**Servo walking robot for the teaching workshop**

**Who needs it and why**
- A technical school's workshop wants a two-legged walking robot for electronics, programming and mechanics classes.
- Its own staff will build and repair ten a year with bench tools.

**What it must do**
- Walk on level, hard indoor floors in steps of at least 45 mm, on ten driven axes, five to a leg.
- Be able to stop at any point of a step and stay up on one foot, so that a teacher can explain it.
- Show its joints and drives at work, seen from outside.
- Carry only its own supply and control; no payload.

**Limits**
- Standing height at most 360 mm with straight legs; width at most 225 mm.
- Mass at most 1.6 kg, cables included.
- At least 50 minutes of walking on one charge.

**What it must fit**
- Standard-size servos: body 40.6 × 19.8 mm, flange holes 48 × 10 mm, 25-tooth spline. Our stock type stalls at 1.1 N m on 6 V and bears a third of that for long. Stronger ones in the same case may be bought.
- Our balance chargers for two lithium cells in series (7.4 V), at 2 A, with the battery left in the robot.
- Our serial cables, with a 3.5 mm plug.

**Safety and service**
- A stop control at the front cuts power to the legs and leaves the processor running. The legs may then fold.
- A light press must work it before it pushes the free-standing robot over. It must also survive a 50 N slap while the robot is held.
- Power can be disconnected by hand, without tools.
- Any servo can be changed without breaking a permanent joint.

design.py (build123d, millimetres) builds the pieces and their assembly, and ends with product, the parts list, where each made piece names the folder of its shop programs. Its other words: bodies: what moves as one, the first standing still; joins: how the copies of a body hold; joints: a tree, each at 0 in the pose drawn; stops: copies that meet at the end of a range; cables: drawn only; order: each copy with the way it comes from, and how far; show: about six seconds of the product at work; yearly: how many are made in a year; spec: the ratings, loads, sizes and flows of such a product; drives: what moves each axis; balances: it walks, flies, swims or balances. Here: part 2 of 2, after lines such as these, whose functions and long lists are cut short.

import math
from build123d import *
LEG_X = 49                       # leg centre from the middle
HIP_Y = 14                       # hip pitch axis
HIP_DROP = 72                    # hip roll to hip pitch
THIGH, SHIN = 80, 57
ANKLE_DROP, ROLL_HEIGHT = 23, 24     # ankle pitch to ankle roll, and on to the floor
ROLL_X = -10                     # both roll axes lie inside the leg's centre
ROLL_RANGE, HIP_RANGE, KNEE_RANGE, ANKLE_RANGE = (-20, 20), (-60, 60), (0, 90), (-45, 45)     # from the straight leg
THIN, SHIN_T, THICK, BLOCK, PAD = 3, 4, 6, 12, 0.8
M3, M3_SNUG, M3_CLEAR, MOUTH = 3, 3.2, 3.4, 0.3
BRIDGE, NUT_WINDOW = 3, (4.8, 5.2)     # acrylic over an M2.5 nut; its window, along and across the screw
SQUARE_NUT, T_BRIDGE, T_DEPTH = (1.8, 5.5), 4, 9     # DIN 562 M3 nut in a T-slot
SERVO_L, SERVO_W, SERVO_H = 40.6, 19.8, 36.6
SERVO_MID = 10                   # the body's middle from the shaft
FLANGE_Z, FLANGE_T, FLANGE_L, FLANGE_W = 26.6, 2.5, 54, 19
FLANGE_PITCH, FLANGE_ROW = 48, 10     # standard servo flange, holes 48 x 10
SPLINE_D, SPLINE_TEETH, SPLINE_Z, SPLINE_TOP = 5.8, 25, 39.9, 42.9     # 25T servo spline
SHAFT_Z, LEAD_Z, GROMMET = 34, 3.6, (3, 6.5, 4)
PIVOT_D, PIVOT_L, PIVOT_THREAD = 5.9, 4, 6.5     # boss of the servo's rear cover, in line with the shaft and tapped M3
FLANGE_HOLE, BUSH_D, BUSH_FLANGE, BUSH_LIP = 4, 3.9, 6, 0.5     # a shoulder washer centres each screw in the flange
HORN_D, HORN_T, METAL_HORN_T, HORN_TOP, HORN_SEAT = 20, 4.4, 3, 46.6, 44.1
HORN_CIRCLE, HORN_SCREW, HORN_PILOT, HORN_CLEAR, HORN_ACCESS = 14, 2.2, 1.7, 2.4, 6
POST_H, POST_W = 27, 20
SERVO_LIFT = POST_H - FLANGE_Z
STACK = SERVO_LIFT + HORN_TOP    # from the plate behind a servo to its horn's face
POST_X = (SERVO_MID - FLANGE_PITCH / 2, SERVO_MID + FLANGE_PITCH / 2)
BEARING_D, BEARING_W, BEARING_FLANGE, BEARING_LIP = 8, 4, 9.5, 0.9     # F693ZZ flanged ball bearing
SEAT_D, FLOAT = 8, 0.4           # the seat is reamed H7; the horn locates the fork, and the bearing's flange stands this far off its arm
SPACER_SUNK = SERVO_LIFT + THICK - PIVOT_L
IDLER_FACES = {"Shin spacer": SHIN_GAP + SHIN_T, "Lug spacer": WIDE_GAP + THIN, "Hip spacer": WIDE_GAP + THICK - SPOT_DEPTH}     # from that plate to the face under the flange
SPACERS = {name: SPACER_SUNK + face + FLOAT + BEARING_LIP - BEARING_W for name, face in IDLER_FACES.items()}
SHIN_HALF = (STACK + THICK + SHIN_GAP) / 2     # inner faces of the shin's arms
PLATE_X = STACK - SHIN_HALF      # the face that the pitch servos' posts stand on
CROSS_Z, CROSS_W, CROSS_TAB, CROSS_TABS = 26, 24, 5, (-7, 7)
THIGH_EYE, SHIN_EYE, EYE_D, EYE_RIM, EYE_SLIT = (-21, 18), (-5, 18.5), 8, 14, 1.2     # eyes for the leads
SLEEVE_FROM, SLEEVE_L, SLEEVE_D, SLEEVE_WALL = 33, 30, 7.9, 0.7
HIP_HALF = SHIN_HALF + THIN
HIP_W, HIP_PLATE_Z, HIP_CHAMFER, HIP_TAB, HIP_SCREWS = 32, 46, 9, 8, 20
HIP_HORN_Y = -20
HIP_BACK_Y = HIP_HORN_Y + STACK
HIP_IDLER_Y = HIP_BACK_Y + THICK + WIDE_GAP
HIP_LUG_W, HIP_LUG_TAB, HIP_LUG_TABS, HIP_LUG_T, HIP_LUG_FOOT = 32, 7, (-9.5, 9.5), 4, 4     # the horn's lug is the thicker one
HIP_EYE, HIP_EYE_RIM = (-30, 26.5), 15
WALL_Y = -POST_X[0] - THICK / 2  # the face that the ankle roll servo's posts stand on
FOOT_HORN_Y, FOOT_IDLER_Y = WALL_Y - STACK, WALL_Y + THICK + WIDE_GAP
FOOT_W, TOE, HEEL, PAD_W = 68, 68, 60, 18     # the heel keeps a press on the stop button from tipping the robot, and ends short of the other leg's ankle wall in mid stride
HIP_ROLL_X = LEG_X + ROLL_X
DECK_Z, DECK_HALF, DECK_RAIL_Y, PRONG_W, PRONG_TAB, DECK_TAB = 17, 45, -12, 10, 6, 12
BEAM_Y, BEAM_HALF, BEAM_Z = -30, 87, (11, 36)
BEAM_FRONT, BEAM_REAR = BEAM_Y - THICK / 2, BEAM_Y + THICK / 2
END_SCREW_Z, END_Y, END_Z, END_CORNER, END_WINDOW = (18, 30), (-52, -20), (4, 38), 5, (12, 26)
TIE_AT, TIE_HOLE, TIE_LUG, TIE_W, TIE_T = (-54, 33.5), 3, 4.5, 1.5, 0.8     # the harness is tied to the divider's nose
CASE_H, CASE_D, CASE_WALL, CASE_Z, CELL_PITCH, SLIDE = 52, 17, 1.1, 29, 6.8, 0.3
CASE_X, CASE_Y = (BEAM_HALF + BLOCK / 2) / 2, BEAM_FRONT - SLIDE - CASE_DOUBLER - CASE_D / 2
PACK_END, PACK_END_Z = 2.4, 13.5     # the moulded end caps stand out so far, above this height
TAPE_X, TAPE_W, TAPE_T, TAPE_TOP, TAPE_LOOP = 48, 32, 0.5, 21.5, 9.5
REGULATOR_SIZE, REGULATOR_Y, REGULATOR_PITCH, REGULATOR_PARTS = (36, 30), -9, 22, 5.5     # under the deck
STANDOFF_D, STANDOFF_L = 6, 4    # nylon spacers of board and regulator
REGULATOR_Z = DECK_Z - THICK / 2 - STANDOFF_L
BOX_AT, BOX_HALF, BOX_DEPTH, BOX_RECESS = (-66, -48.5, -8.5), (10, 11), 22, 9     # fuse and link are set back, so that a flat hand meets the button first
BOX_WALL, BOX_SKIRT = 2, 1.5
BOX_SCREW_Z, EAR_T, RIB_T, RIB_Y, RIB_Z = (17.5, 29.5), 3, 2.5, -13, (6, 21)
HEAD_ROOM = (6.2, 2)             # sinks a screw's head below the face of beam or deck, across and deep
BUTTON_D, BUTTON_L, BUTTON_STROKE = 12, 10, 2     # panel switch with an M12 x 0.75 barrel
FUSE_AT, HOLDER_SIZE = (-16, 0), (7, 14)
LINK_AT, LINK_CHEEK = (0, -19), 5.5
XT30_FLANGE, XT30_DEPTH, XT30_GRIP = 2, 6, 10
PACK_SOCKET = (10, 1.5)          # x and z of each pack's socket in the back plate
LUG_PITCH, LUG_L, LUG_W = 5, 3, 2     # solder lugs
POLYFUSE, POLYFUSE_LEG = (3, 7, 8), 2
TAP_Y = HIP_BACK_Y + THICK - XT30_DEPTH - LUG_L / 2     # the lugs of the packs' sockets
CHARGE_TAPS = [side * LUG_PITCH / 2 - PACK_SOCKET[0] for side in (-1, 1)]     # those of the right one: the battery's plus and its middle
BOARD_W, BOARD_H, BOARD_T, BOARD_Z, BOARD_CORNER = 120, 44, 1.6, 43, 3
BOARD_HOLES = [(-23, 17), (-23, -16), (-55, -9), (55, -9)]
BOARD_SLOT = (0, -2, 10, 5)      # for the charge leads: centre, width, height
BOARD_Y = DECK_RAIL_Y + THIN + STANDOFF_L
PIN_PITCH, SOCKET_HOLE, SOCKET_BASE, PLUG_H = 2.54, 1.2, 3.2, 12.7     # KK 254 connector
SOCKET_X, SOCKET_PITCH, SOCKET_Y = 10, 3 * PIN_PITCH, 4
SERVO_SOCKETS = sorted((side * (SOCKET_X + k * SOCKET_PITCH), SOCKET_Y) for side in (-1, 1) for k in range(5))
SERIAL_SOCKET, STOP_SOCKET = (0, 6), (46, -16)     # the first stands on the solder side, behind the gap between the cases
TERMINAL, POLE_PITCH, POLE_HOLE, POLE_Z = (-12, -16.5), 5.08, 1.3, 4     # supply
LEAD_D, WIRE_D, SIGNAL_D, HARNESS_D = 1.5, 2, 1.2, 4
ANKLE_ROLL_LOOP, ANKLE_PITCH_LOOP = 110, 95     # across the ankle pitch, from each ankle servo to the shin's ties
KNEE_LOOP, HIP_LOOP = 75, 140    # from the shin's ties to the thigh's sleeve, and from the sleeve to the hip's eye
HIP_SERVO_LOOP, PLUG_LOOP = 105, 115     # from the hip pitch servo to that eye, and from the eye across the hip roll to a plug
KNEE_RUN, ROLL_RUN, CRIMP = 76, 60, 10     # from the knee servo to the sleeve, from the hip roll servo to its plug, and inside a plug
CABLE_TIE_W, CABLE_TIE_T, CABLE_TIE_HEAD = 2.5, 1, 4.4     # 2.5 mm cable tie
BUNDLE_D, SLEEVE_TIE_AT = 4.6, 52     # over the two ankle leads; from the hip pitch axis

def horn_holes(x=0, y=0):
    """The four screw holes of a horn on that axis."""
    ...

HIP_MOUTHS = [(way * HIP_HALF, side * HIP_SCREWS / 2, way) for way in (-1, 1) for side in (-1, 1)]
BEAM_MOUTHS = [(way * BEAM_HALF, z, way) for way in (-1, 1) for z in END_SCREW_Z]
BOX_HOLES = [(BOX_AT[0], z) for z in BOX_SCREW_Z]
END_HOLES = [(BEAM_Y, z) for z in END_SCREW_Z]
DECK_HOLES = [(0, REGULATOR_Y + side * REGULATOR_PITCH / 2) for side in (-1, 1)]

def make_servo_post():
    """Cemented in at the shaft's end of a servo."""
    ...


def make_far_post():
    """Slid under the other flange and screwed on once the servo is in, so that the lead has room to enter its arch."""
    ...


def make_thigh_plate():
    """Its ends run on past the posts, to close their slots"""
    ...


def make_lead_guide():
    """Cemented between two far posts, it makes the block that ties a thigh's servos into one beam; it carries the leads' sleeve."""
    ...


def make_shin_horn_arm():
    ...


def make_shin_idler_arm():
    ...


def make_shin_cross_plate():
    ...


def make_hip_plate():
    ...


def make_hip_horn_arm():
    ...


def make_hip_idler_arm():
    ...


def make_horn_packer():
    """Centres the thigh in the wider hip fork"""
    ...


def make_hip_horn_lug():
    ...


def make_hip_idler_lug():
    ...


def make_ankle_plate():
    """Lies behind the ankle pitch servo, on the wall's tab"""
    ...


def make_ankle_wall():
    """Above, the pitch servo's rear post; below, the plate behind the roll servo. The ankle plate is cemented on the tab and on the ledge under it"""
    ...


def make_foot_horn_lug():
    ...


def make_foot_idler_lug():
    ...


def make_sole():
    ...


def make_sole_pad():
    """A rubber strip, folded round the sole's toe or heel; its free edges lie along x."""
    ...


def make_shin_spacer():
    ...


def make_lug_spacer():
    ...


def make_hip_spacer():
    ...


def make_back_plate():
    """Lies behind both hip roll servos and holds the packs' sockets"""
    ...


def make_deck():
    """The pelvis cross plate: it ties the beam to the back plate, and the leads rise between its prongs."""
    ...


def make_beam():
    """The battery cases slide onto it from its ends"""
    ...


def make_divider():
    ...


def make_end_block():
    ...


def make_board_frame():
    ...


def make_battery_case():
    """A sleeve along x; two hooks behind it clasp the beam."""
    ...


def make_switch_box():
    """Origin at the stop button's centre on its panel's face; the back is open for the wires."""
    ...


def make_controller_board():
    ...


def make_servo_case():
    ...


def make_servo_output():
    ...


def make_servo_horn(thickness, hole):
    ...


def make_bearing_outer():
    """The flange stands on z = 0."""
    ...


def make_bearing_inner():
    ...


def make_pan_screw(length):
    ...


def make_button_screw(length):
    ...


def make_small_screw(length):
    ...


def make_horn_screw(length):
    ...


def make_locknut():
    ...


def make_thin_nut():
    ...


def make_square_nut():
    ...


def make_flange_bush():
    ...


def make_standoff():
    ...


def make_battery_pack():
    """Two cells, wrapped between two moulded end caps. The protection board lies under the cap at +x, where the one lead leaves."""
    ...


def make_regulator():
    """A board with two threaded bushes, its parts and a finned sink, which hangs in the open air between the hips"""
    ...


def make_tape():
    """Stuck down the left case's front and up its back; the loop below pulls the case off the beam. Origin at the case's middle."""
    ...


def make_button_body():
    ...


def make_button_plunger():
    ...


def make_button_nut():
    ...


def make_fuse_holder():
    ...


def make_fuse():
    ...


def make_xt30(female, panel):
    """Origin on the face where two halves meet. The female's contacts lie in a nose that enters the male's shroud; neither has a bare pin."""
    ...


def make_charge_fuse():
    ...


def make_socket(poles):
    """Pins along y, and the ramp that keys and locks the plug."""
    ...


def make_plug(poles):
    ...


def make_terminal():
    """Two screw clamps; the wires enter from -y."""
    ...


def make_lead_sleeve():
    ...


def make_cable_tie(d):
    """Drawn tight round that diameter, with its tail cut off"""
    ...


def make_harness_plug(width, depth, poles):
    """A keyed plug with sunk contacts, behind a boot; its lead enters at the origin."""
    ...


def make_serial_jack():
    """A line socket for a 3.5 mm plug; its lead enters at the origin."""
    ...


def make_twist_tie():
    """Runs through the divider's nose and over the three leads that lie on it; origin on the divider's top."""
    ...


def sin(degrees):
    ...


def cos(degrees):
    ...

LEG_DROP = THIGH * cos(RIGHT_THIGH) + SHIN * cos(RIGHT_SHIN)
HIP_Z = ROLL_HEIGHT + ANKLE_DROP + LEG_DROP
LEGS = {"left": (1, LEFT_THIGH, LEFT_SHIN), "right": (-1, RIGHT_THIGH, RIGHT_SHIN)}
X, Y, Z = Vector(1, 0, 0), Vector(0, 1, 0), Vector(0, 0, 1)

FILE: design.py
class Link:
    """A link's frame in the pose. Points and directions are given for the left side, and mirrored for the right."""

    def __init__(self, body, origin, lean=0, side=1):
        self.body, self.origin, self.lean, self.side = body, Vector(origin), lean, side

    def way(self, v):
        x, y, z = v
        return Vector(self.side * x, y, z).rotate(Axis.X, -self.lean)

    def point(self, *p):
        return self.origin + self.way(p)

    def at(self, *p):
        return self.body, self.point(*p)

    def axis(self, p, z_dir, x_dir=None):
        """For a round part, or one that is symmetric about its xz plane."""
        return Plane(self.point(*p), self.way(x_dir or (Y if abs(z_dir.X) else X)), self.way(z_dir)).location

    def plate(self, p, x_dir, y_dir):
        return Plane(self.point(*p), self.way(x_dir), self.way(x_dir).cross(self.way(y_dir))).location


PELVIS = Link("pelvis", (0, HIP_Y, HIP_Z + HIP_DROP))
PACK_SEATS = [PELVIS.axis((side * PACK_SOCKET[0], HIP_BACK_Y + THICK + XT30_FLANGE, PACK_SOCKET[1]), Y, Z) for side in (-1, 1)]
FLIP, ABOUT = Rot(180, 0, 0), Rot(0, 180, 0)


def leg_links(leg):
    side, thigh_lean, shin_lean = LEGS[leg]
    hip = Link(f"{leg} hip", (side * LEG_X, HIP_Y, HIP_Z), 0, side)
    thigh = Link(f"{leg} thigh", hip.origin, thigh_lean, side)
    shin = Link(f"{leg} shin", thigh.point(0, 0, -THIGH), shin_lean, side)
    ankle = Link(f"{leg} ankle", shin.point(0, 0, -SHIN), 0, side)
    return Link("pelvis", PELVIS.origin, 0, side), hip, thigh, shin, ankle, Link(f"{leg} foot", ankle.origin, 0, side)


# ================= Every copy, in the order in which it is fitted
PLACES, BODIES, JOINS, JOINTS, DRIVES, STEPS = {}, {"pelvis": []}, [], [], [], {}


def put(group, piece, body, place, way=None, travel=30, **joins):
    """Adds a copy to its body and to its group's steps; it comes along its own z, unless a way or a list of moves is given."""
    PLACES.setdefault(piece, []).append(place)
    name = f"{piece}-{len(PLACES[piece])}"
    BODIES.setdefault(body, []).append(name)
    JOINS.extend([name, other, kind] for kind, others in joins.items() for other in others)
    steps = STEPS.setdefault(group, [])
    if way == "with":
        steps[-1]["put"].append(name)
    elif way == "wound":
        steps.append({"put": [name], "in_place": "wound"})
    elif isinstance(way, list):
        steps.append({"put": [name], "path": [[round(v, 5) for v in move] for move in way]})
    else:
        step = {"from": [round(v, 5) for v in way or Plane(place).z_dir], "travel": travel}
        if steps and steps[-1]["put"][0].startswith(piece + "-") and steps[-1].get("from") == step["from"]:
            steps[-1]["put"].append(name)
        else:
            steps.append({"put": [name], **(step if steps else {})})
    return name


def fit(group, part, *moves):
    """Fits a group that was built aside; the moves lead from its place outward."""
    STEPS.setdefault(group, []).extend([{"group": part, "steps": STEPS[part]}, {"put": ["@" + part], **({"path": [list(move) for move in moves]} if moves else {})}])


# A servo's seat lies on its shaft's axis, on the face behind it, with x toward its far end.
def flange_nuts(group, body, seat, x, way):
    for side in (-1, 1):
        put(group, "Thin nut", body, seat * Pos(x, side * FLANGE_ROW / 2, POST_H - BRIDGE) * FLIP, way * Plane(seat).x_dir, 8)


def near_post(group, body, seat, plate):
    put(group, "Servo post", body, seat * Plane((POST_X[0], 0, 0), Z, X).location, Plane(seat).z_dir, glue=[plate])


def far_post(group, body, seat, way=1, **joins):
    """The post, and then its nuts from the side away from the servo (1) or toward it (-1)."""
    post = put(group, "Far post", body, seat * Plane((POST_X[1], 0, 0), Z, X).location, way * Plane(seat).x_dir, **joins)
    flange_nuts(group, body, seat, POST_X[1], way)
    put(group, "Thin nut", body, seat * Pos(POST_X[1], 0, BRIDGE), way * Plane(seat).x_dir, 8)
    return post


def lower_servo(group, body, seat, driven, horn_seat, kind="Servo"):
    """It comes down clear of the near post, slides its grommet into the arch, and drops its pivot boss into the pilot hole."""
    flange_nuts(group, body, seat, POST_X[0], -1)
    up, along, lift = Plane(seat).z_dir, Plane(seat).x_dir, Pos(0, 0, SERVO_LIFT)
    case = put(group, f"{kind} case", body, seat * lift, [up * PIVOT_L, along * GROMMET[0], up * 40])
    return case, put(group, f"{kind} output", driven, horn_seat * lift, "with")


def screw_servo(group, body, seat, driven, horn_seat, horn="Servo horn"):
    """Screws the far post to the plate and the flanges to the posts, and fits the horn."""
    put(group, "Post screw", body, seat * Pos(POST_X[1], 0, -THICK) * FLIP)
    for piece, z in (("Flange bush", 0), ("Flange screw", BUSH_LIP)):
        for x in POST_X:
            for side in (-1, 1):
                put(group, piece, body, seat * Pos(x, side * FLANGE_ROW / 2, POST_H + FLANGE_T + z))
    put(group, horn, driven, horn_seat * Pos(0, 0, SERVO_LIFT))
    put(group, "Centre screw", driven, horn_seat * Pos(0, 0, SERVO_LIFT + HORN_SEAT))


def mount_servo(group, body, seat, driven, horn_seat, kind="Servo", horn="Servo horn"):
    servo = lower_servo(group, body, seat, driven, horn_seat, kind)
    far_post(group, body, seat)
    screw_servo(group, body, seat, driven, horn_seat, horn)
    return servo


def close_joint(group, body, driven, horn_seat, horn_side, horn_screw, spacer_piece, idler_screw):
    """Screws a fork's arm to the horn. Spacer and bearing slip in through the other arm, and one screw clamps them to the servo's pivot boss."""
    for x, y in horn_holes():
        put(group, horn_screw, driven, horn_seat * Pos(x, y, STACK + horn_side))
    back, idler_side = horn_seat * FLIP * Pos(0, 0, THICK), IDLER_FACES[spacer_piece] + FLOAT
    put(group, spacer_piece, body, back * Pos(0, 0, -SPACER_SUNK))
    put(group, "Bearing outer", driven, back * Pos(0, 0, idler_side))
    put(group, "Bearing inner", body, back * Pos(0, 0, idler_side), "with")
    put(group, idler_screw, body, back * Pos(0, 0, idler_side + BEARING_LIP))


# Peak is the stall torque at 6 V; a brushed servo bears a third of it for long. In walking a hip roll holds 0.7 N m, 0.45 RMS, and the others 0.2 RMS at most.
STANDARD_DRIVE = {"rated": 0.36, "peak": 1.1, "speed": 350, "brake": False}
STRONG_DRIVE = {"rated": 0.78, "peak": 2.35, "speed": 400, "brake": False}     # hip roll and ankle pitch


def add_axis(name, on, moves, seat, axis, limits, pose, servo, drive=STANDARD_DRIVE):
    JOINTS.append({"name": name, "type": "hinge", "on": on.body, "moves": moves.body, "at": list((seat * Pos(0, 0, STACK / 2)).position), "axis": list(axis), "range": [round(v - pose, 1) for v in limits]})
    DRIVES.append({"joint": name, "by": list(servo), **drive})


def hip_roll_seat(link, x):
    return link.axis((x, HIP_BACK_Y, 0 if link.body == "pelvis" else HIP_DROP), -Y, X)


def build_pelvis():
    group, servos = "pelvis frame", {}
    back = put(group, "Back plate", "pelvis", PELVIS.plate((0, HIP_BACK_Y + THICK / 2, 0), X, Z))
    for leg in LEGS:
        pelvis, hip, *_ = leg_links(leg)
        seat = hip_roll_seat(pelvis, HIP_ROLL_X)
        near_post(group, "pelvis", seat, back)
        servos[leg] = mount_servo(group, "pelvis", seat, hip.body, seat, "Strong servo", "Metal horn")
    sockets = {put(group, "Pack socket", "pelvis", place, glue=[back]): place for place in PACK_SEATS}
    for x in CHARGE_TAPS:
        put(group, "Charge fuse", "pelvis", Pos(PELVIS.point(x, TAP_Y, PACK_SOCKET[1] + LUG_W / 2)), -Y, solder=list(sockets)[:1])
    deck = put(group, "Deck", "pelvis", PELVIS.plate((0, 0, DECK_Z), X, Y), -Y, 70, glue=[back])
    put(group, "Board frame", "pelvis", PELVIS.plate((0, DECK_RAIL_Y + THIN / 2, 0), X, Z), Z, glue=[deck])
    beam = put(group, "Beam", "pelvis", PELVIS.plate((0, BEAM_Y, 0), X, Z), -Y, glue=[deck])
    divider = put(group, "Divider", "pelvis", PELVIS.plate((0, 0, 0), Y, Z), -Y, glue=[beam])
    for x, z, way in BEAM_MOUTHS:
        put(group, "Square nut", "pelvis", PELVIS.axis((x - way * T_BRIDGE, BEAM_Y, z), -way * X), -Y, 8)
    for x, y in DECK_HOLES:
        put(group, "Sunk screw", "pelvis", PELVIS.axis((x, y, DECK_Z + THICK / 2 - HEAD_ROOM[1]), Z))
    for x, y in DECK_HOLES:
        put(group, "Standoff", "pelvis", PELVIS.axis((x, y, REGULATOR_Z), Z), -Z)
    put(group, "Regulator", "pelvis", Pos(PELVIS.point(0, REGULATOR_Y, REGULATOR_Z)), -Z)
    fit("robot", group)
    return servos, sockets, divider


def build_leg(leg, roll_servo):
    pelvis, hip, thigh, shin, ankle, foot = leg_links(leg)
    _, thigh_lean, shin_lean = LEGS[leg]
    inward, whole = hip.way(-X), f"{leg} leg"

    # hip fork
    g = hip.body
    plate = put(g, "Hip plate", g, hip.plate((0, 0, HIP_PLATE_Z), X, Y))
    put(g, "Hip horn lug", g, hip.plate((ROLL_X, HIP_HORN_Y - HIP_LUG_T / 2, HIP_DROP), X, Z), -Y, glue=[plate])
    put(g, "Hip idler lug", g, hip.plate((ROLL_X, HIP_IDLER_Y + THIN / 2, HIP_DROP), X, Z), Y, glue=[plate])
    horn_arm = put(g, "Hip horn arm", g, hip.plate((-HIP_HALF - THICK / 2, 0, 0), Y, Z), inward)
    put(g, "Horn packer", g, hip.plate((THIN / 2 - HIP_HALF, 0, 0), Y, Z), -inward, glue=[horn_arm])
    put(g, "Hip idler arm", g, hip.plate((HIP_HALF + THICK / 2, 0, 0), hip.side * Y, Z), -inward)
    for x, y, way in HIP_MOUTHS:
        put(g, "Square nut", g, hip.axis((x - way * T_BRIDGE, y, HIP_PLATE_Z), -way * X), Z, 8)
    for x, y, way in HIP_MOUTHS:
        put(g, "Button screw", g, hip.axis((x + way * THICK, y, HIP_PLATE_Z), way * X))
    fit(whole, g)

    # thigh, with the hip pitch and knee servos
    g = thigh.body
    plate = put(g, "Thigh plate", g, thigh.plate((PLATE_X + THICK / 2, 0, 0), -Z, Y))
    upper, lower = thigh.axis((PLATE_X, 0, 0), -X, -Z), thigh.axis((PLATE_X, 0, -THIGH), -X, Z)
    hip_horn, knee_horn = hip.axis((PLATE_X, 0, 0), -X), shin.axis((PLATE_X, 0, 0), -X)
    near_post(g, g, upper, plate)
    near_post(g, g, lower, plate)
    hip_servo = lower_servo(g, g, upper, hip.body, hip_horn)
    knee_servo = lower_servo(g, g, lower, shin.body, knee_horn)
    block = f"{leg} thigh block"
    guide = put(block, "Lead guide", g, thigh.plate((PLATE_X, 0, -THIGH / 2), -X, Y))
    for seat in (upper, lower):
        far_post(block, g, seat, -1, glue=[guide])
    fit(g, block, thigh.way(30 * Y))
    screw_servo(g, g, upper, hip.body, hip_horn)
    screw_servo(g, g, lower, shin.body, knee_horn)
    put(g, "Lead sleeve", g, thigh.axis((*THIGH_EYE, -SLEEVE_FROM), -Z), glue=[guide])
    fit(whole, g, -60 * Z)
    close_joint(whole, g, hip.body, hip_horn, THIN + THICK, "Long horn screw", "Hip spacer", "Hip idler screw")

    # shin
    g = shin.body
    cross = put(g, "Shin cross plate", g, shin.plate((0, 0, -CROSS_Z), X, Y))
    put(g, "Shin horn arm", g, shin.plate((-SHIN_HALF - SHIN_T / 2, 0, 0), -Z, Y), inward, glue=[cross])
    put(g, "Shin idler arm", g, shin.plate((SHIN_HALF + SHIN_T / 2, 0, 0), -Z, Y), -inward, glue=[cross])
    fit(whole, g, shin.way(-60 * Z))
    close_joint(whole, thigh.body, g, knee_horn, SHIN_T, "Horn screw", "Shin spacer", "Button screw")

    # ankle block: the pitch servo lies across the roll servo
    g = ankle.body
    pitch, roll = ankle.axis((PLATE_X, 0, 0), -X, -Y), ankle.axis((ROLL_X, WALL_Y, -ANKLE_DROP), -Y, X)
    ankle_horn = shin.axis((PLATE_X, 0, -SHIN), -X)
    plate = put(g, "Ankle plate", g, ankle.plate((PLATE_X + THICK / 2, 0, 0), -Y, Z))
    wall = put(g, "Ankle wall", g, ankle.plate((0, WALL_Y + THICK / 2, 0), X, Z), inward, glue=[plate])
    near_post(g, g, roll, wall)
    foot_servo = mount_servo(g, g, roll, foot.body, roll)
    ankle_servo = mount_servo(g, g, pitch, shin.body, ankle_horn, "Strong servo", "Metal horn")
    fit(whole, g, -60 * Z)
    close_joint(whole, g, shin.body, ankle_horn, SHIN_T, "Metal horn screw", "Shin spacer", "Button screw")

    # foot
    g, floor = foot.body, -ANKLE_DROP - ROLL_HEIGHT
    sole = put(g, "Sole", g, foot.plate((0, 0, floor + PAD + THIN / 2), X, Y))
    put(g, "Foot horn lug", g, foot.plate((ROLL_X, FOOT_HORN_Y - THIN / 2, -ANKLE_DROP), X, Z), Z, glue=[sole])
    put(g, "Foot idler lug", g, foot.plate((ROLL_X, FOOT_IDLER_Y + THIN / 2, -ANKLE_DROP), X, Z), Z, glue=[sole])
    for y, way in ((PAD_W - TOE, -Y), (HEEL - PAD_W, Y)):
        put(g, "Sole pad", g, foot.plate((0, y, floor + PAD + THIN / 2), X, -way), way, glue=[sole])  # folded on over transfer adhesive, not slid on
    fit(whole, g, -60 * Z)
    close_joint(whole, ankle.body, g, roll, THIN, "Horn screw", "Lug spacer", "Lug idler screw")

    # the whole leg goes onto the pelvis
    seat = hip_roll_seat(pelvis, HIP_ROLL_X)
    fit("robot", whole, -60 * Z)
    close_joint("robot", "pelvis", hip.body, seat, HIP_LUG_T, "Metal horn screw", "Lug spacer", "Lug idler screw")
    add_axis(f"{leg} hip roll", pelvis, hip, seat, Y, ROLL_RANGE, 0, roll_servo, STRONG_DRIVE)
    add_axis(f"{leg} hip pitch", hip, thigh, upper, -X, HIP_RANGE, thigh_lean, hip_servo)
    add_axis(f"{leg} knee", thigh, shin, lower, X, KNEE_RANGE, thigh_lean - shin_lean, knee_servo)
    add_axis(f"{leg} ankle pitch", shin, ankle, pitch, -X, ANKLE_RANGE, -shin_lean, ankle_servo, STRONG_DRIVE)
    add_axis(f"{leg} ankle roll", ankle, foot, roll, Y, ROLL_RANGE, 0, foot_servo)


def build_electrics(pack_sockets):
    # controller board
    g, board_at = "controller", PELVIS.axis((0, BOARD_Y, BOARD_Z), Y, -X)
    board = put(g, "Controller board", "pelvis", board_at)
    seats = [*(("Socket", "Plug", board_at * Pos(x, y, BOARD_T)) for x, y in SERVO_SOCKETS), ("Socket", "Plug", board_at * Pos(*SERIAL_SOCKET) * ABOUT),
             ("Stop socket", "Stop plug", board_at * Pos(*STOP_SOCKET, BOARD_T))]
    sockets = [(put(g, socket, "pelvis", place, solder=[board]), plug, place) for socket, plug, place in seats]
    put(g, "Terminal", "pelvis", board_at * Pos(*TERMINAL, BOARD_T), solder=[board])
    for x, y in BOARD_HOLES:
        put(g, "Button screw", "pelvis", board_at * Pos(x, y, BOARD_T))
    for x, y in BOARD_HOLES:
        put(g, "Standoff", "pelvis", board_at * Pos(x, y, -STANDOFF_L), -Y)
    fit("robot", g, 10 * Y, 60 * Z)
    for x, y in BOARD_HOLES:
        put("robot", "Locknut", "pelvis", board_at * Pos(x, y, DECK_RAIL_Y - BOARD_Y) * FLIP, travel=6)

    # switch box
    g, panel = "switches", PELVIS.axis(BOX_AT, -Y, X)
    fuse_seat, link_seat = panel * Pos(*FUSE_AT, -BOX_RECESS), panel * Pos(*LINK_AT, XT30_FLANGE - BOX_RECESS)
    box = put(g, "Switch box", "pelvis", Pos(PELVIS.point(*BOX_AT)))
    put(g, "Stop button", "pelvis", panel)
    put(g, "Stop plunger", "stop plunger", panel, "with")
    put(g, "Button nut", "pelvis", panel * Pos(0, 0, -BOX_WALL) * FLIP)
    holder = put(g, "Fuse holder", "pelvis", fuse_seat, glue=[box])
    link = put(g, "Link socket", "pelvis", link_seat, glue=[box])
    fit("robot", g, -45 * X)
    for x, z in BOX_HOLES:
        put("robot", "Sunk screw", "pelvis", PELVIS.axis((x, BEAM_FRONT + HEAD_ROOM[1], z), -Y))
    for x, z in BOX_HOLES:
        put("robot", "Locknut", "pelvis", PELVIS.axis((x, BEAM_REAR + EAR_T, z), Y), travel=6)
    JOINTS.append({"name": "stop button", "type": "slide", "on": "pelvis", "moves": "stop plunger", "at": list(panel.position), "axis": [0, 1, 0], "range": [0, BUTTON_STROKE], "holds_by": ["Stop button-1", "Stop plunger-1"]})

    # batteries: each case slides on and off past the switch box, and uncovers a hip roll's horn screws
    for leg in LEGS:
        pelvis = leg_links(leg)[0]
        g, outward, middle = f"{leg} battery", pelvis.way(X), (CASE_X, CASE_Y, CASE_Z)
        case = put(g, "Battery case", "pelvis", Pos(pelvis.point(*middle)))
        put(g, "Battery pack", "pelvis", pelvis.axis(middle, Z, X), outward, 95)
        if leg == "left":
            put(g, "Tape", "pelvis", Pos(pelvis.point(TAPE_X, CASE_Y, CASE_Z)), "wound", glue=[case])
        fit("robot", g, 95 * outward)
        put("robot", "End block", "pelvis", pelvis.plate((BEAM_HALF + BLOCK / 2, 0, 0), Y, Z), outward)
        for y, z in END_HOLES:
            put("robot", "End screw", "pelvis", pelvis.axis((BEAM_HALF + BLOCK, y, z), X))

    for socket, plug, place in sockets:
        put("robot", plug, "pelvis", place * Pos(0, 0, SOCKET_BASE), press=[socket])
    for socket, place in pack_sockets.items():
        put("robot", "Pack plug", "pelvis", place * ABOUT, Y, press=[socket])
    put("robot", "Fuse", "pelvis", fuse_seat, press=[holder])
    put("robot", "Link plug", "pelvis", link_seat * ABOUT, -Y, press=[link])


# Every cemented group cures overnight on a square jig, on pins through its pilot holes, bearing seats and horn holes; the servos go in after that.
# Screws that clamp acrylic are tightened to 0.1 N m, which leaves 15 MPa at most under a nut; a spot of cement keeps each nut in its window.
roll_servos, back_sockets, harness_anchor = build_pelvis()
for name in LEGS:
    build_leg(name, roll_servos[name])
build_electrics(back_sockets)


# ================= Wiring
# Battery rail: two 3.7 V packs, each plugged into the back plate, in series: 7.4 V, 13.3 A at most -> 15 A fuse -> XT30 link (the main switch) -> regulator.
# Its wire is 18 AWG, 105 C. Every solder lug has a heat-shrink sleeve, which isn't drawn
# Charging: the two packs are one 2S battery to one balance charger, whose minus is the robot's ground. Its two-pole charge lead and three-pole balance lead
#   leave the sockets' lugs through a 2.5 A polyfuse each on plus and on the middle, and take 2 A. No two plugs of the harness are alike.
# Supply rail: regulator, 6 V, 20 A -> terminal J12. It feeds the logic rail (diode, LP2950, 5 V, 30 mA).
#   Walking takes 4 A; the regulator then loses 1.3 W, which its sink sheds at 25 K of rise.
# Servo rail: J12 -> shunt -> MOSFET -> a polyfuse for each servo -> sockets J1 to J10 (4 A); 6 V, 15.6 A with all ten servos stalled.
#   The stop button (J13, 0.2 mA, normally closed) lies in the MOSFET's gate: a press or a broken wire cuts the servos, whatever the processor does, and leaves the logic on.
#   The processor reads the shunt, and also cuts the rail after a second over 8 A.
# Each servo has its own driver and potentiometer inside, and no brake; one flat three-core lead, cut to length with its loops and crimped to a keyed plug, brings it ground, 6 V and its pulse:
#   J1 to J5 left ankle roll, ankle pitch, knee, hip pitch, hip roll; J6 to J10 right hip roll, hip pitch, knee, ankle pitch, ankle roll.
#   The hip rolls and ankle pitches stall at 2.1 A (polyfuses of 2 A, which open by 4), the others at 1.2 A (1.5 A, which open by 3).
# The serial lead runs from J11, behind 1 kilohm in each line, to a 3.5 mm socket.
def cable(d, cores, finish, corners, radius=30):
    """A cable along (body, point) corners, each rounded as widely as its neighbours allow. Across a joint it hangs free."""
    points = [p for _, p in corners]
    ways = [(b - a).normalized() for a, b in zip(points, points[1:])]
    turns = [0, *(math.tan(math.radians(a.get_angle(b)) / 2) for a, b in zip(ways, ways[1:])), 0]
    room = [(b - a).length / max(s + t, 1e-6) for a, b, s, t in zip(points, points[1:], turns, turns[1:])]
    through = []
    for k, (body, point) in enumerate(corners):
        before, after = max(k - 1, 0), min(k, len(ways) - 1)
        cut = turns[k] * min(room[before], room[after], radius)
        for spot, way, (next_body, _) in ((point - ways[before] * cut, ways[before], corners[before]), (point + ways[after] * cut, ways[after], corners[after + 1])):
            if next_body == body and (not through or (spot - through[-1][1]).length > 0.8):
                through.append((body, spot, way))
    return {"d": d, "cores": cores, "finish": finish, "through": [[body, [round(v, 2) for v in spot], [round(v, 3) for v in way]] for body, spot, way in through]}


def servo_leads(leg):
    """The leads climb behind the leg's inner side, with a service loop at each joint that they cross; it is still slack at both ends of the joint's range.
    Ties keep the loops at their joints: one on each face of the shin's eye, too big to pass it, and one round the thigh's sleeve. In the hip's eye the leads slide."""
    pelvis, hip, thigh, shin, ankle, _ = leg_links(leg)
    end, height = SERVO_L / 2 - SERVO_MID + GROMMET[0], SERVO_LIFT + LEAD_Z     # where a lead leaves its servo
    lead_x, plug_y, plug_z = PLATE_X - height, BOARD_Y + BOARD_T + SOCKET_BASE + PLUG_H, BOARD_Z + SOCKET_Y
    mouth, riser = -SLEEVE_FROM - SLEEVE_L, (17.5, 17)
    shin_ties = [side * (SHIN_T + CABLE_TIE_HEAD) / 2 - CROSS_Z for side in (-1, 1)]
    for z in shin_ties:
        put("robot", "Lead tie", shin.body, shin.axis((*SHIN_EYE, z), Z), "wound")
    sleeve = next(name for name in BODIES[thigh.body] if name.startswith("Lead sleeve"))
    put("robot", "Sleeve tie", thigh.body, thigh.axis((*THIGH_EYE, -SLEEVE_TIE_AT), Z), "wound", tie=[sleeve])

    def over_shin(dx, dy):  # the knee's loop lies behind its servo, inside the sweep of the shin's cross plate
        x, y = SHIN_EYE[0] + dx, SHIN_EYE[1] + dy
        return [shin.at(x, y, -40), *(shin.at(x, y, z) for z in shin_ties), shin.at(x, y, -15),
                thigh.at(10 + dx, 14 + dy, -THIGH - 2), thigh.at(22 + dx, 14 + dy, 15 - THIGH + dx), thigh.at(THIGH_EYE[0] + dx, THIGH_EYE[1] + dy, mouth - 8)]

    def over_thigh(dx, dy):  # the hip's loop lies across the back of the fork, clear of the thigh's top
        x, y = THIGH_EYE[0] + dx, THIGH_EYE[1] + dy
        return [thigh.at(x, y, mouth), thigh.at(x, y, -SLEEVE_FROM), thigh.at(x, y, -14 - dx), thigh.at(x + 6, y - 2, -6 - dx),
                hip.at(15 + dx, 27 + dy, 4 - dx), hip.at(15 + dx, 29 + dy, 30 + dx), hip.at(HIP_EYE[0] + dx, HIP_EYE[1] + dy, 26 + dx)]

    def over_hip(dx, dy, socket):  # the hip roll's loop stands behind the plugs, above the back plate
        x, y, plug_x = HIP_EYE[0] + dx, HIP_EYE[1] + dy, SOCKET_X + socket * SOCKET_PITCH
        return [hip.at(x, y, HIP_PLATE_Z - 3), hip.at(x, y, HIP_PLATE_Z + 3), hip.at(x, y, HIP_PLATE_Z + 7),
                pelvis.at(riser[0] + dx, riser[1] + dy, -10), pelvis.at(riser[0] + dx, riser[1] + dy, 32 - 3 * socket),
                pelvis.at(26 + 2 * socket, plug_y + 25, 33 - socket), pelvis.at(plug_x, plug_y + 25, plug_z), pelvis.at(plug_x, plug_y, plug_z)]

    ankle_roll = [ankle.at(ROLL_X - end, WALL_Y - height, -ANKLE_DROP), ankle.at(-39, WALL_Y - height, -ANKLE_DROP), ankle.at(-45, 14, -16), shin.at(-28, 35, -40),
                  *over_shin(-0.9, -0.5), *over_thigh(-0.9, -0.5), *over_hip(-1.2, 1.2, 4)]
    ankle_pitch = [ankle.at(lead_x, end, 0), ankle.at(lead_x, 25, 0), shin.at(-6, 44, -59), shin.at(-24, 40, -52),
                   *over_shin(0.9, 1), *over_thigh(0.9, 1), *over_hip(1.2, 1.2, 3)]
    knee = [thigh.at(lead_x, 0, -THIGH - end), thigh.at(lead_x, 0, -THIGH - end - 5.5), thigh.at(-14, 0, -THIGH - end - 5.5), thigh.at(-20, 16, -THIGH - 11),
            thigh.at(THIGH_EYE[0] + 0.9, THIGH_EYE[1] - 0.9, -THIGH), *over_thigh(0.9, -0.9), *over_hip(1.2, -1.2, 2)]
    hip_pitch = [thigh.at(lead_x, 0, end), thigh.at(lead_x, 0, 22), hip.at(-4, 0, 34), hip.at(-14, 0, 35), hip.at(-18, 44, 16),
                 hip.at(HIP_EYE[0] - 1.2, HIP_EYE[1] - 1.2, 28), *over_hip(-1.2, -1.2, 1)]
    hip_roll = [pelvis.at(HIP_ROLL_X - end, HIP_BACK_Y - height, 0), pelvis.at(riser[0], HIP_BACK_Y - height, 0), pelvis.at(riser[0], HIP_BACK_Y - height, 24),
                pelvis.at(SOCKET_X, plug_y + 10, plug_z), pelvis.at(SOCKET_X, plug_y, plug_z)]

    from_hip = THICK + PLUG_LOOP
    from_thigh = SLEEVE_L + HIP_LOOP + from_hip
    from_shin = SHIN_T + CABLE_TIE_HEAD + KNEE_LOOP + from_thigh
    leads = [(ankle_roll, ANKLE_ROLL_LOOP + from_shin), (ankle_pitch, ANKLE_PITCH_LOOP + from_shin), (knee, KNEE_RUN + from_thigh), (hip_pitch, HIP_SERVO_LOOP + from_hip), (hip_roll, ROLL_RUN)]
    return [{**cable(LEAD_D, 3, "#3a1c18 rubber", corners), "length": math.ceil((free + CRIMP) / 10) * 10} for corners, free in leads]     # as cut, to the next whole centimetre

def power_wires():
    """They run behind the beam and over the roll servos, clear of the hips' swing."""
    at, half, (socket_x, socket_z) = PELVIS.at, LUG_PITCH / 2, PACK_SOCKET
    box_x, box_y, box_z = BOX_AT
    fuse_x, fuse_y, fuse_z = box_x + FUSE_AT[0], box_y + BOX_RECESS + BUTTON_L + LUG_L, box_z + FUSE_AT[1]
    link_y, link_z = box_y + BOX_RECESS + XT30_DEPTH + LUG_L, box_z + LINK_AT[1]
    tap_y, lane_z, pole_y, pole_z = TAP_Y - LUG_L / 2, REGULATOR_Z + STANDOFF_L / 2, BOARD_Y + BOARD_T + POLE_Z, BOARD_Z + TERMINAL[1] - 2
    plus, ground, regulator_y = -socket_x - half, socket_x + half, REGULATOR_Y + REGULATOR_SIZE[1] / 2

    def pack_lead(side, pin):
        x, z, plug_y = side * socket_x + pin, CASE_Z + PACK_END_Z + 4 + pin / 2, HIP_BACK_Y + THICK + XT30_FLANGE + XT30_GRIP
        end_x = side * (BEAM_HALF - SLIDE + PACK_END / 2)
        return [at(end_x, CASE_Y + 7, z), at(end_x, -24, z), at(side * 67, -10, 30 + pin / 2), at(side * 56, 20, 17 + pin / 2), at(side * 54, 50, 17 + pin / 2),
                at(side * 30, plug_y + 8 - side * pin / 2, socket_z), at(x, plug_y + 8 - side * pin / 2, socket_z), at(x, plug_y, socket_z)]

    def to_pole(side):
        x = -TERMINAL[0] + side * POLE_PITCH / 2
        return [at(x, pole_y, REGULATOR_Z), at(x, pole_y, pole_z)]

    def stop_wire(side):
        y, z, plug_z = box_y + BUTTON_L + LUG_L, box_z + side * half, BOARD_Z + STOP_SOCKET[1] + side * PIN_PITCH / 2
        plug_y, x = BOARD_Y + BOARD_T + SOCKET_BASE + PLUG_H, box_x + side
        return [at(box_x, y, z), at(box_x, -24, z), at(x, -13, 6), at(x, -13, plug_z), at(x + 4, plug_y + 6, plug_z), at(-STOP_SOCKET[0], plug_y + 6, plug_z), at(-STOP_SOCKET[0], plug_y, plug_z)]

    red = [
        pack_lead(-1, -half), pack_lead(1, -half),
        [at(plus, tap_y, socket_z), at(plus, 12, socket_z), at(-20, 8, lane_z), at(-32, 6, lane_z), at(fuse_x, -10, lane_z), at(fuse_x, -18, fuse_z + half), at(fuse_x, fuse_y, fuse_z + half)],
        [at(fuse_x, fuse_y, fuse_z - half), at(fuse_x, fuse_y + 7, fuse_z - half), at(fuse_x + 2, fuse_y + 7, link_z + half), at(box_x - 4, link_y + 5, link_z + half), at(box_x, link_y, link_z + half)],
        [at(box_x, link_y, link_z - half), at(box_x - 6, link_y + 2, link_z - half), at(fuse_x - 4, -19, link_z - half), at(fuse_x - 4, -18, 4), at(fuse_x - 2, -7, lane_z), at(-24, -7, lane_z), at(-14, -7, REGULATOR_Z + 1)],
        to_pole(-1)]
    black = [
        pack_lead(-1, half), pack_lead(1, half),
        [at(half - socket_x + LUG_W / 2, TAP_Y, socket_z), at(socket_x - half - LUG_W / 2, TAP_Y, socket_z)],
        [at(ground, tap_y, socket_z), at(ground, 16, socket_z), at(6, 11, REGULATOR_Z + 1), at(6, regulator_y - 2, REGULATOR_Z + 1)],
        to_pole(1)]
    tap_z = socket_z + LUG_W / 2 + POLYFUSE_LEG + POLYFUSE[2]
    thin = [stop_wire(-1), stop_wire(1),
            [at(ground, tap_y, socket_z), at(ground, 19, socket_z), at(6, 17, tap_z - 1), at(CHARGE_TAPS[1] + POLYFUSE[0] / 2, 20, tap_z - 1)]]     # the charge leads' minus
    return [*(cable(WIRE_D, 1, finish, corners, 12) for finish, wires in (("#5a1e1a rubber", red), ("black rubber", black)) for corners in wires),
            *(cable(SIGNAL_D, 1, "black rubber", corners, 12) for corners in thin)]


def harness(anchor):
    """The charge, balance and serial leads are tied to the divider, and hang before the left hip, each with a plug of its own kind."""
    at, r = PELVIS.at, HARNESS_D / 2
    y, z, slot_z = TIE_AT[0], END_Z[1] + r, BOARD_Z + BOARD_SLOT[1]
    tap_y, tap_z = TAP_Y + 1 - POLYFUSE[1] / 2, PACK_SOCKET[1] + LUG_W / 2 + POLYFUSE_LEG + POLYFUSE[2]
    plug_y, plug_z = BOARD_Y - SOCKET_BASE - PLUG_H, BOARD_Z + SERIAL_SOCKET[1]

    def from_fuse(tap, x):
        return [at(tap, tap_y, tap_z), at(tap, tap_y, 23), at(x, tap_y - 4, slot_z), at(x, -10, slot_z), at(x, -30, z), at(x, y + 1, z), at(x, y - 16, z)]

    leads = {"Charge plug": [*from_fuse(CHARGE_TAPS[0], -r), at(18, y - 7, 14), at(24, y, -14), at(24, y + 8, -42), at(29, y + 10, -58)],
             "Harness plug": [*from_fuse(CHARGE_TAPS[1], r), at(22, y - 5, 16), at(26, y + 4, -14), at(27, y + 12, -38), at(32, y + 18, -51)],
             "Serial jack": [at(0, plug_y, plug_z), at(0, plug_y - 5, plug_z), at(0, y + 4, z + 1.75 * r), at(0, y - 22, z + 1.75 * r), at(16, y - 4, 10), at(19, y + 3, -14), at(19, y + 5, -36), at(19, y + 6, -42)]}
    for plug, corners in reversed(leads.items()):
        (_, before), (_, end) = corners[-2:]
        put("robot", plug, "pelvis", Plane(end, X - (end - before) * (X.dot(end - before) / (end - before).length ** 2), end - before).location, -Y)
    put("robot", "Twist tie", "pelvis", PELVIS.axis((0, y, END_Z[1]), -Y, X), "wound", tie=[anchor])
    return [cable(HARNESS_D, 2 if plug == "Charge plug" else 3, "#17171b rubber", corners, 60) for plug, corners in leads.items()]


CABLES = [*servo_leads("left"), *servo_leads("right"), *power_wires(), *harness(harness_anchor)]


# ================= Gait
def leg_move(leg, ahead, lift, sway, tilt):
    """Joint values that put a level foot so far ahead of the hip and above the floor, with the leg rolled by sway and the pelvis by tilt."""
    _, thigh_lean, shin_lean = LEGS[leg]
    fixed = HIP_DROP + ANKLE_DROP
    drop = (fixed + LEG_DROP - lift) / cos(sway) - fixed
    reach = math.hypot(ahead, drop)
    knee = math.degrees(math.acos((reach ** 2 - THIGH ** 2 - SHIN ** 2) / (2 * THIGH * SHIN)))
    hip = math.degrees(math.atan2(ahead, drop) + math.asin(SHIN * sin(knee) / reach))
    angles = {"hip roll": sway - tilt, "hip pitch": hip - thigh_lean, "knee": knee - thigh_lean + shin_lean, "ankle pitch": knee - hip + shin_lean, "ankle roll": -sway}
    return {f"{leg} {joint}": round(angle, 1) for joint, angle in angles.items()}


def step(swing, stand, sway):
    """Lean over the standing foot; lift the other, swing it, and set it down flat one stride ahead. Each foot is (ahead, lifted).
    While a foot is up, the pelvis tilts by HIKE, which raises the free hip against the servos' sag."""
    start, end, land, hike = (LEAN_AT, CROUCH), (LAND_AT, DIP), LAND_AT + STRIDE, math.copysign(HIKE, sway)
    feet = [((LEAN_AT - STRIDE, CROUCH), start, 0), ((LEAN_AT - STRIDE, CROUCH + TOE_OFF), start, hike), ((0, CROUCH + LIFT), (0, CROUCH), hike),
            ((land, DIP + LIFT), end, hike), ((land, DIP), end, 0)]
    return [{"move": {**leg_move(swing, *free, sway, tilt), **leg_move(stand, *firm, sway, tilt)}, "seconds": BEAT} for free, firm, tilt in feet]


# Both hips always roll together: one that rolled inward alone would bring its foot against the other after 7 degrees.
SWAY, HIKE, LIFT, TOE_OFF, CROUCH, DIP, BEAT = 12, 3.5, 18, 10, 4, 8, 0.6
LEAN_AT, LAND_AT = 18, -5        # the standing foot ahead of its hip, as the other lifts and as it lands
AHEAD = {leg: THIGH * sin(thigh_lean) + SHIN * sin(shin_lean) for leg, (_, thigh_lean, shin_lean) in LEGS.items()}
STRIDE = AHEAD["right"] - AHEAD["left"]
SHOW = [*step("left", "right", -SWAY), *step("right", "left", SWAY)]
SHOW.append({"move": {drive["joint"]: 0 for drive in DRIVES}, "seconds": BEAT})


def copies(piece, shape):
    return [place * shape for place in PLACES[piece]]


if __name__ == "__main__":
    assembly = Compound(children=[
        *copies("Back plate", make_back_plate()),  # Back plate
        *copies("Deck", make_deck()),  # Deck
        *copies("Beam", make_beam()),  # Beam
        *copies("Divider", make_divider()),  # Divider
        *copies("End block", make_end_block()),  # End block
        *copies("Board frame", make_board_frame()),  # Board frame
        *copies("Battery case", make_battery_case()),  # Battery case
        *copies("Switch box", make_switch_box()),  # Switch box
        *copies("Controller board", make_controller_board()),  # Controller board
        *copies("Servo post", make_servo_post()),  # Servo post
        *copies("Far post", make_far_post()),  # Far post
        *copies("Hip plate", make_hip_plate()),  # Hip plate
        *copies("Hip horn lug", make_hip_horn_lug()),  # Hip horn lug
        *copies("Hip idler lug", make_hip_idler_lug()),  # Hip idler lug
        *copies("Hip horn arm", make_hip_horn_arm()),  # Hip horn arm
        *copies("Hip idler arm", make_hip_idler_arm()),  # Hip idler arm
        *copies("Horn packer", make_horn_packer()),  # Horn packer
        *copies("Thigh plate", make_thigh_plate()),  # Thigh plate
        *copies("Lead guide", make_lead_guide()),  # Lead guide
        *copies("Shin horn arm", make_shin_horn_arm()),  # Shin horn arm
        *copies("Shin idler arm", make_shin_idler_arm()),  # Shin idler arm
        *copies("Shin cross plate", make_shin_cross_plate()),  # Shin cross plate
        *copies("Ankle plate", make_ankle_plate()),  # Ankle plate
        *copies("Ankle wall", make_ankle_wall()),  # Ankle wall
        *copies("Foot horn lug", make_foot_horn_lug()),  # Foot horn lug
        *copies("Foot idler lug", make_foot_idler_lug()),  # Foot idler lug
        *copies("Sole", make_sole()),  # Sole
        *copies("Sole pad", make_sole_pad()),  # Sole pad
        *copies("Shin spacer", make_shin_spacer()),  # Shin spacer
        *copies("Lug spacer", make_lug_spacer()),  # Lug spacer
        *copies("Hip spacer", make_hip_spacer()),  # Hip spacer
        *copies("Servo case", make_servo_case()),  # Servo case
        *copies("Servo output", make_servo_output()),  # Servo output
        *copies("Servo horn", make_servo_horn(HORN_T, HORN_PILOT)),  # Servo horn
        *copies("Strong servo case", make_servo_case()),  # Strong servo case
        *copies("Strong servo output", make_servo_output()),  # Strong servo output
        *copies("Metal horn", make_servo_horn(METAL_HORN_T, M3)),  # Metal horn
        *copies("Bearing outer", make_bearing_outer()),  # Bearing outer
        *copies("Bearing inner", make_bearing_inner()),  # Bearing inner
        *copies("Flange screw", make_small_screw(8)),  # Flange screw
        *copies("Post screw", make_small_screw(12)),  # Post screw
        *copies("Flange bush", make_flange_bush()),  # Flange bush
        *copies("Thin nut", make_thin_nut()),  # Thin nut
        *copies("Square nut", make_square_nut()),  # Square nut
        *copies("Centre screw", make_pan_screw(6)),  # Centre screw
        *copies("Button screw", make_button_screw(14)),  # Button screw
        *copies("Metal horn screw", make_button_screw(8)),  # Metal horn screw
        *copies("Sunk screw", make_button_screw(12)),  # Sunk screw
        *copies("Lug idler screw", make_button_screw(16)),  # Lug idler screw
        *copies("Hip idler screw", make_button_screw(18)),  # Hip idler screw
        *copies("End screw", make_button_screw(20)),  # End screw
        *copies("Horn screw", make_horn_screw(9.5)),  # Horn screw
        *copies("Long horn screw", make_horn_screw(16)),  # Long horn screw
        *copies("Locknut", make_locknut()),  # Locknut
        *copies("Standoff", make_standoff()),  # Standoff
        *copies("Battery pack", make_battery_pack()),  # Battery pack
        *copies("Regulator", make_regulator()),  # Regulator
        *copies("Tape", make_tape()),  # Tape
        *copies("Stop button", make_button_body()),  # Stop button
        *copies("Stop plunger", make_button_plunger()),  # Stop plunger
        *copies("Button nut", make_button_nut()),  # Button nut
        *copies("Fuse holder", make_fuse_holder()),  # Fuse holder
        *copies("Fuse", make_fuse()),  # Fuse
        *copies("Link socket", make_xt30(female=True, panel=True)),  # Link socket
        *copies("Link plug", make_xt30(female=False, panel=False)),  # Link plug
        *copies("Pack socket", make_xt30(female=False, panel=True)),  # Pack socket
        *copies("Pack plug", make_xt30(female=True, panel=False)),  # Pack plug
        *copies("Charge fuse", make_charge_fuse()),  # Charge fuse
        *copies("Socket", make_socket(3)),  # Socket
        *copies("Plug", make_plug(3)),  # Plug
        *copies("Stop socket", make_socket(2)),  # Stop socket
        *copies("Stop plug", make_plug(2)),  # Stop plug
        *copies("Terminal", make_terminal()),  # Terminal
        *copies("Lead sleeve", make_lead_sleeve()),  # Lead sleeve
        *copies("Lead tie", make_cable_tie(BUNDLE_D)),  # Lead tie
        *copies("Sleeve tie", make_cable_tie(SLEEVE_D)),  # Sleeve tie
        *copies("Harness plug", make_harness_plug(10, 5.5, 3)),  # Harness plug
        *copies("Charge plug", make_harness_plug(7, 5, 2)),  # Charge plug
        *copies("Serial jack", make_serial_jack()),  # Serial jack
        *copies("Twist tie", make_twist_tie()),  # Twist tie
    ])


def made(name, material, finish):
    return {name: {"folder": name.lower().replace(" ", "_"), "material": material, "finish": finish}}


def unit(bought, finish, material, grams, **more):
    return {"bought": bought, "finish": finish, "material": material, "grams": grams, **more}


def tapped(start, end, at=(0, 0)):
    return {"male": False, "d": M3, "pitch": 0.5, "from": [*at, start], "to": [*at, end]}


ACRYLIC = ["Back plate", "Deck", "Beam", "Divider", "End block", "Board frame", "Servo post", "Far post", "Hip plate", "Hip horn lug", "Hip idler lug",
           "Hip horn arm", "Hip idler arm", "Horn packer", "Thigh plate", "Lead guide", "Shin horn arm", "Shin idler arm", "Shin cross plate",
           "Ankle plate", "Ankle wall", "Foot horn lug", "Foot idler lug", "Sole"]
SERVO = "standard servo 6 V 1.1 N m 1.2 A stall, metal gears, two ball bearings, 25T spline, rear cover with pivot boss, 600 mm lead (MG995 class)"
STRONG_SERVO = "high-torque digital standard servo 6 V 2.35 N m 2.1 A stall, metal gears, two ball bearings, 25T spline, rear cover with pivot boss, 600 mm lead (DS3225 class)"
PIVOT, SHAFT = [tapped(-PIVOT_L, PIVOT_THREAD - PIVOT_L)], [tapped(SPLINE_TOP, SPLINE_TOP - 6.5)]
BEARING = "flanged ball bearing F693ZZ 3x8x4"
BUTTON = "latching push switch 12 mm, normally closed, 24 V 0.5 A, 2 N"

product = {
    "name": "Servo biped",
    "yearly": 10,
    "balances": True,  # it walks; without power the servos go limp and the legs may fold
    "pieces": {
        **{name: entry for plate in ACRYLIC for name, entry in made(plate, "acrylic", "clear").items()},
        **made("Sole pad", "rubber", "#5a3428 rubber"),
        **{name: entry for piece in SPACERS for name, entry in made(piece, "aluminium 6061-T6", "aluminium").items()},
        **made("Battery case", "PA12", "#e4e7ec plastic"),
        **made("Switch box", "PA12", "black plastic"),
        **made("Controller board", "FR4", "#a8681c plastic"),
        "Servo case": unit(SERVO, "black plastic", "PBT-GF30", 52, threads=PIVOT),
        "Servo output": unit(SERVO, "brass", "brass C360", 1.4, threads=SHAFT),
        "Strong servo case": unit(STRONG_SERVO, "black plastic", "PBT-GF30", 58, threads=PIVOT),
        "Strong servo output": unit(STRONG_SERVO, "steel", "steel C45", 1.4, threads=SHAFT),
        "Metal horn": unit("round aluminium servo horn 20 mm, 25T, four M3", "aluminium", "aluminium 6061-T6", 2.6, threads=[tapped(HORN_TOP, HORN_TOP - METAL_HORN_T, at) for at in horn_holes()]),
        "Servo horn": unit("heavy-duty round nylon servo horn 20 mm, 25T", "white plastic", "PA6", 1.5),
        "Bearing outer": unit(BEARING, "steel", "bearing steel 100Cr6", 0.7),
        "Bearing inner": unit(BEARING, "steel", "bearing steel 100Cr6", 0.2),
        "Flange screw": {"bought": "ISO7380 M2.5x8", "finish": "blackened steel"},
        "Post screw": {"bought": "ISO7380 M2.5x12", "finish": "blackened steel"},
        "Flange bush": unit("nylon shoulder washer M2.5, shank 3.9 x 2.3", "black plastic", "PA6", 0.03),
        "Thin nut": {"bought": "ISO4035 M2.5"},
        "Square nut": unit("square nut DIN 562 M3", "zinc steel", "cold-heading steel C10C", 0.33, threads=[tapped(0, SQUARE_NUT[0])]),
        "Centre screw": {"bought": "ISO7045 M3x6", "finish": "blackened steel"},
        "Button screw": {"bought": "ISO7380 M3x14", "finish": "blackened steel"},
        "Metal horn screw": {"bought": "ISO7380 M3x8", "finish": "blackened steel"},
        "Sunk screw": {"bought": "ISO7380 M3x12", "finish": "blackened steel"},
        "Lug idler screw": {"bought": "ISO7380 M3x16", "finish": "blackened steel"},
        "Hip idler screw": {"bought": "ISO7380 M3x18", "finish": "blackened steel"},
        "End screw": {"bought": "ISO7380 M3x20", "finish": "blackened steel"},
        "Horn screw": {"bought": "TAPPING 2.2x9.5"},
        "Long horn screw": {"bought": "TAPPING 2.2x16"},
        "Locknut": {"bought": "ISO10511 M3"},
        "Standoff": unit("nylon spacer 6 x 3.2 x 4", "white plastic", "PA6", 0.09),
        "Battery pack": unit("lithium polymer battery pack 3.7 V 4200 mAh (1S2P) 15 A, moulded end caps, with protection board and thermistor", "black plastic", "PET", 83),
        "Regulator": unit("synchronous step-down regulator module 7.4 V to 6 V, 20 A, 95%, on a finned heat sink, with current limit and thermal cut-out", "black paint", "aluminium 6063-T6", 20,
                          threads=[tapped(0, -REGULATOR_PARTS, (0, y - REGULATOR_Y)) for _, y in DECK_HOLES]),
        "Tape": unit("self-adhesive cloth tape 32 mm", "#16181c fabric", "fabric", 1, flexible=True),
        "Stop button": unit(BUTTON, "white plastic", "PC", 3, threads=[{"male": True, "d": BUTTON_D, "pitch": 0.75, "from": [0, 0, 0], "to": [0, 0, -BUTTON_L]}]),
        "Stop plunger": unit(BUTTON, "black plastic", "PC", 0.3),
        "Button nut": unit("panel nut M12x0.75", "nickel", "brass C360", 0.9, threads=[{"male": False, "d": BUTTON_D, "pitch": 0.75, "from": [0, 0, 0], "to": [0, 0, 2]}]),
        "Fuse holder": unit("panel holder for a mini blade fuse, 20 A", "black plastic", "PA6", 2),
        "Fuse": unit("mini blade fuse 15 A 32 V", "#4a6fa8 plastic", "PA6", 0.5),
        "Link socket": unit("XT30 keyed panel connector, female, 15 A", "#c9a23c plastic", "PA6", 1.2),
        "Link plug": unit("XT30 keyed shorting plug, shrouded male, 15 A", "#c9a23c plastic", "PA6", 1),
        "Pack socket": unit("XT30 keyed panel connector, shrouded male, 15 A", "#c9a23c plastic", "PA6", 1.2),
        "Pack plug": unit("XT30 keyed cable plug, female, 15 A", "black plastic", "PA6", 1),
        "Charge fuse": unit("radial polyfuse 2.5 A 16 V, sleeved", "black plastic", "PET", 0.3),
        "Socket": unit("KK 254 three-pin keyed header, 4 A", "#e8e2d0 plastic", "PA6", 0.3),
        "Plug": unit("KK 254 three-pin keyed crimp plug, 4 A", "black plastic", "PA6", 0.4),
        "Stop socket": unit("KK 254 two-pin keyed header, 4 A", "#e8e2d0 plastic", "PA6", 0.2),
        "Stop plug": unit("KK 254 two-pin keyed crimp plug, 4 A", "black plastic", "PA6", 0.3),
        "Terminal": unit("two-pole screw terminal block 5.08 mm, 17 A", "green plastic", "PA6", 2.8),
        "Lead sleeve": unit("split PVC cable sleeve 7.9 x 0.7", "black plastic", "PVC", 0.6),
        "Lead tie": unit("natural nylon cable tie 2.5 x 100", "white plastic", "PA6", 0.1, flexible=True),
        "Sleeve tie": unit("black nylon cable tie 2.5 x 100", "black plastic", "PA6", 0.13, flexible=True),
        "Harness plug": unit("JST XH three-pole keyed balance plug, 3 A, with boot", "black plastic", "PA6", 0.8),
        "Charge plug": unit("JST RCY two-pole keyed plug, female, 3 A, with boot", "black plastic", "PA6", 0.7),
        "Serial jack": unit("moulded 3.5 mm three-pole line socket", "black plastic", "PVC", 1.6),
        "Twist tie": unit("twist tie", "#7fb4c8 plastic", "PVC", 0.2, flexible=True),
    },
    "bodies": BODIES,
    # Acrylic is glued with polymerising cement, which fills the slots' gaps.
    "joins": JOINS,
    "joints": JOINTS,
    "stops": [{"joint": "stop button", "at": BUTTON_STROKE, "between": ["Stop plunger-1", "Stop button-1"]}],
    "drives": DRIVES,
    "cables": CABLES,
    "order": STEPS["robot"],
    "show": SHOW,
    "spec": {
        "grams": 1400,
        "volts": 7.4,
        "loads": [*({"joint": drive["joint"], "newton_metres": drive["peak"]} for drive in DRIVES),
                  {"on": "Stop button-1", "newtons": 50, "way": [0, 1, 0]}, {"on": "Link socket-1", "newtons": 25, "way": [0, -1, 0]}],  # both only for a moment: a slap, and pulling the link
    },
}
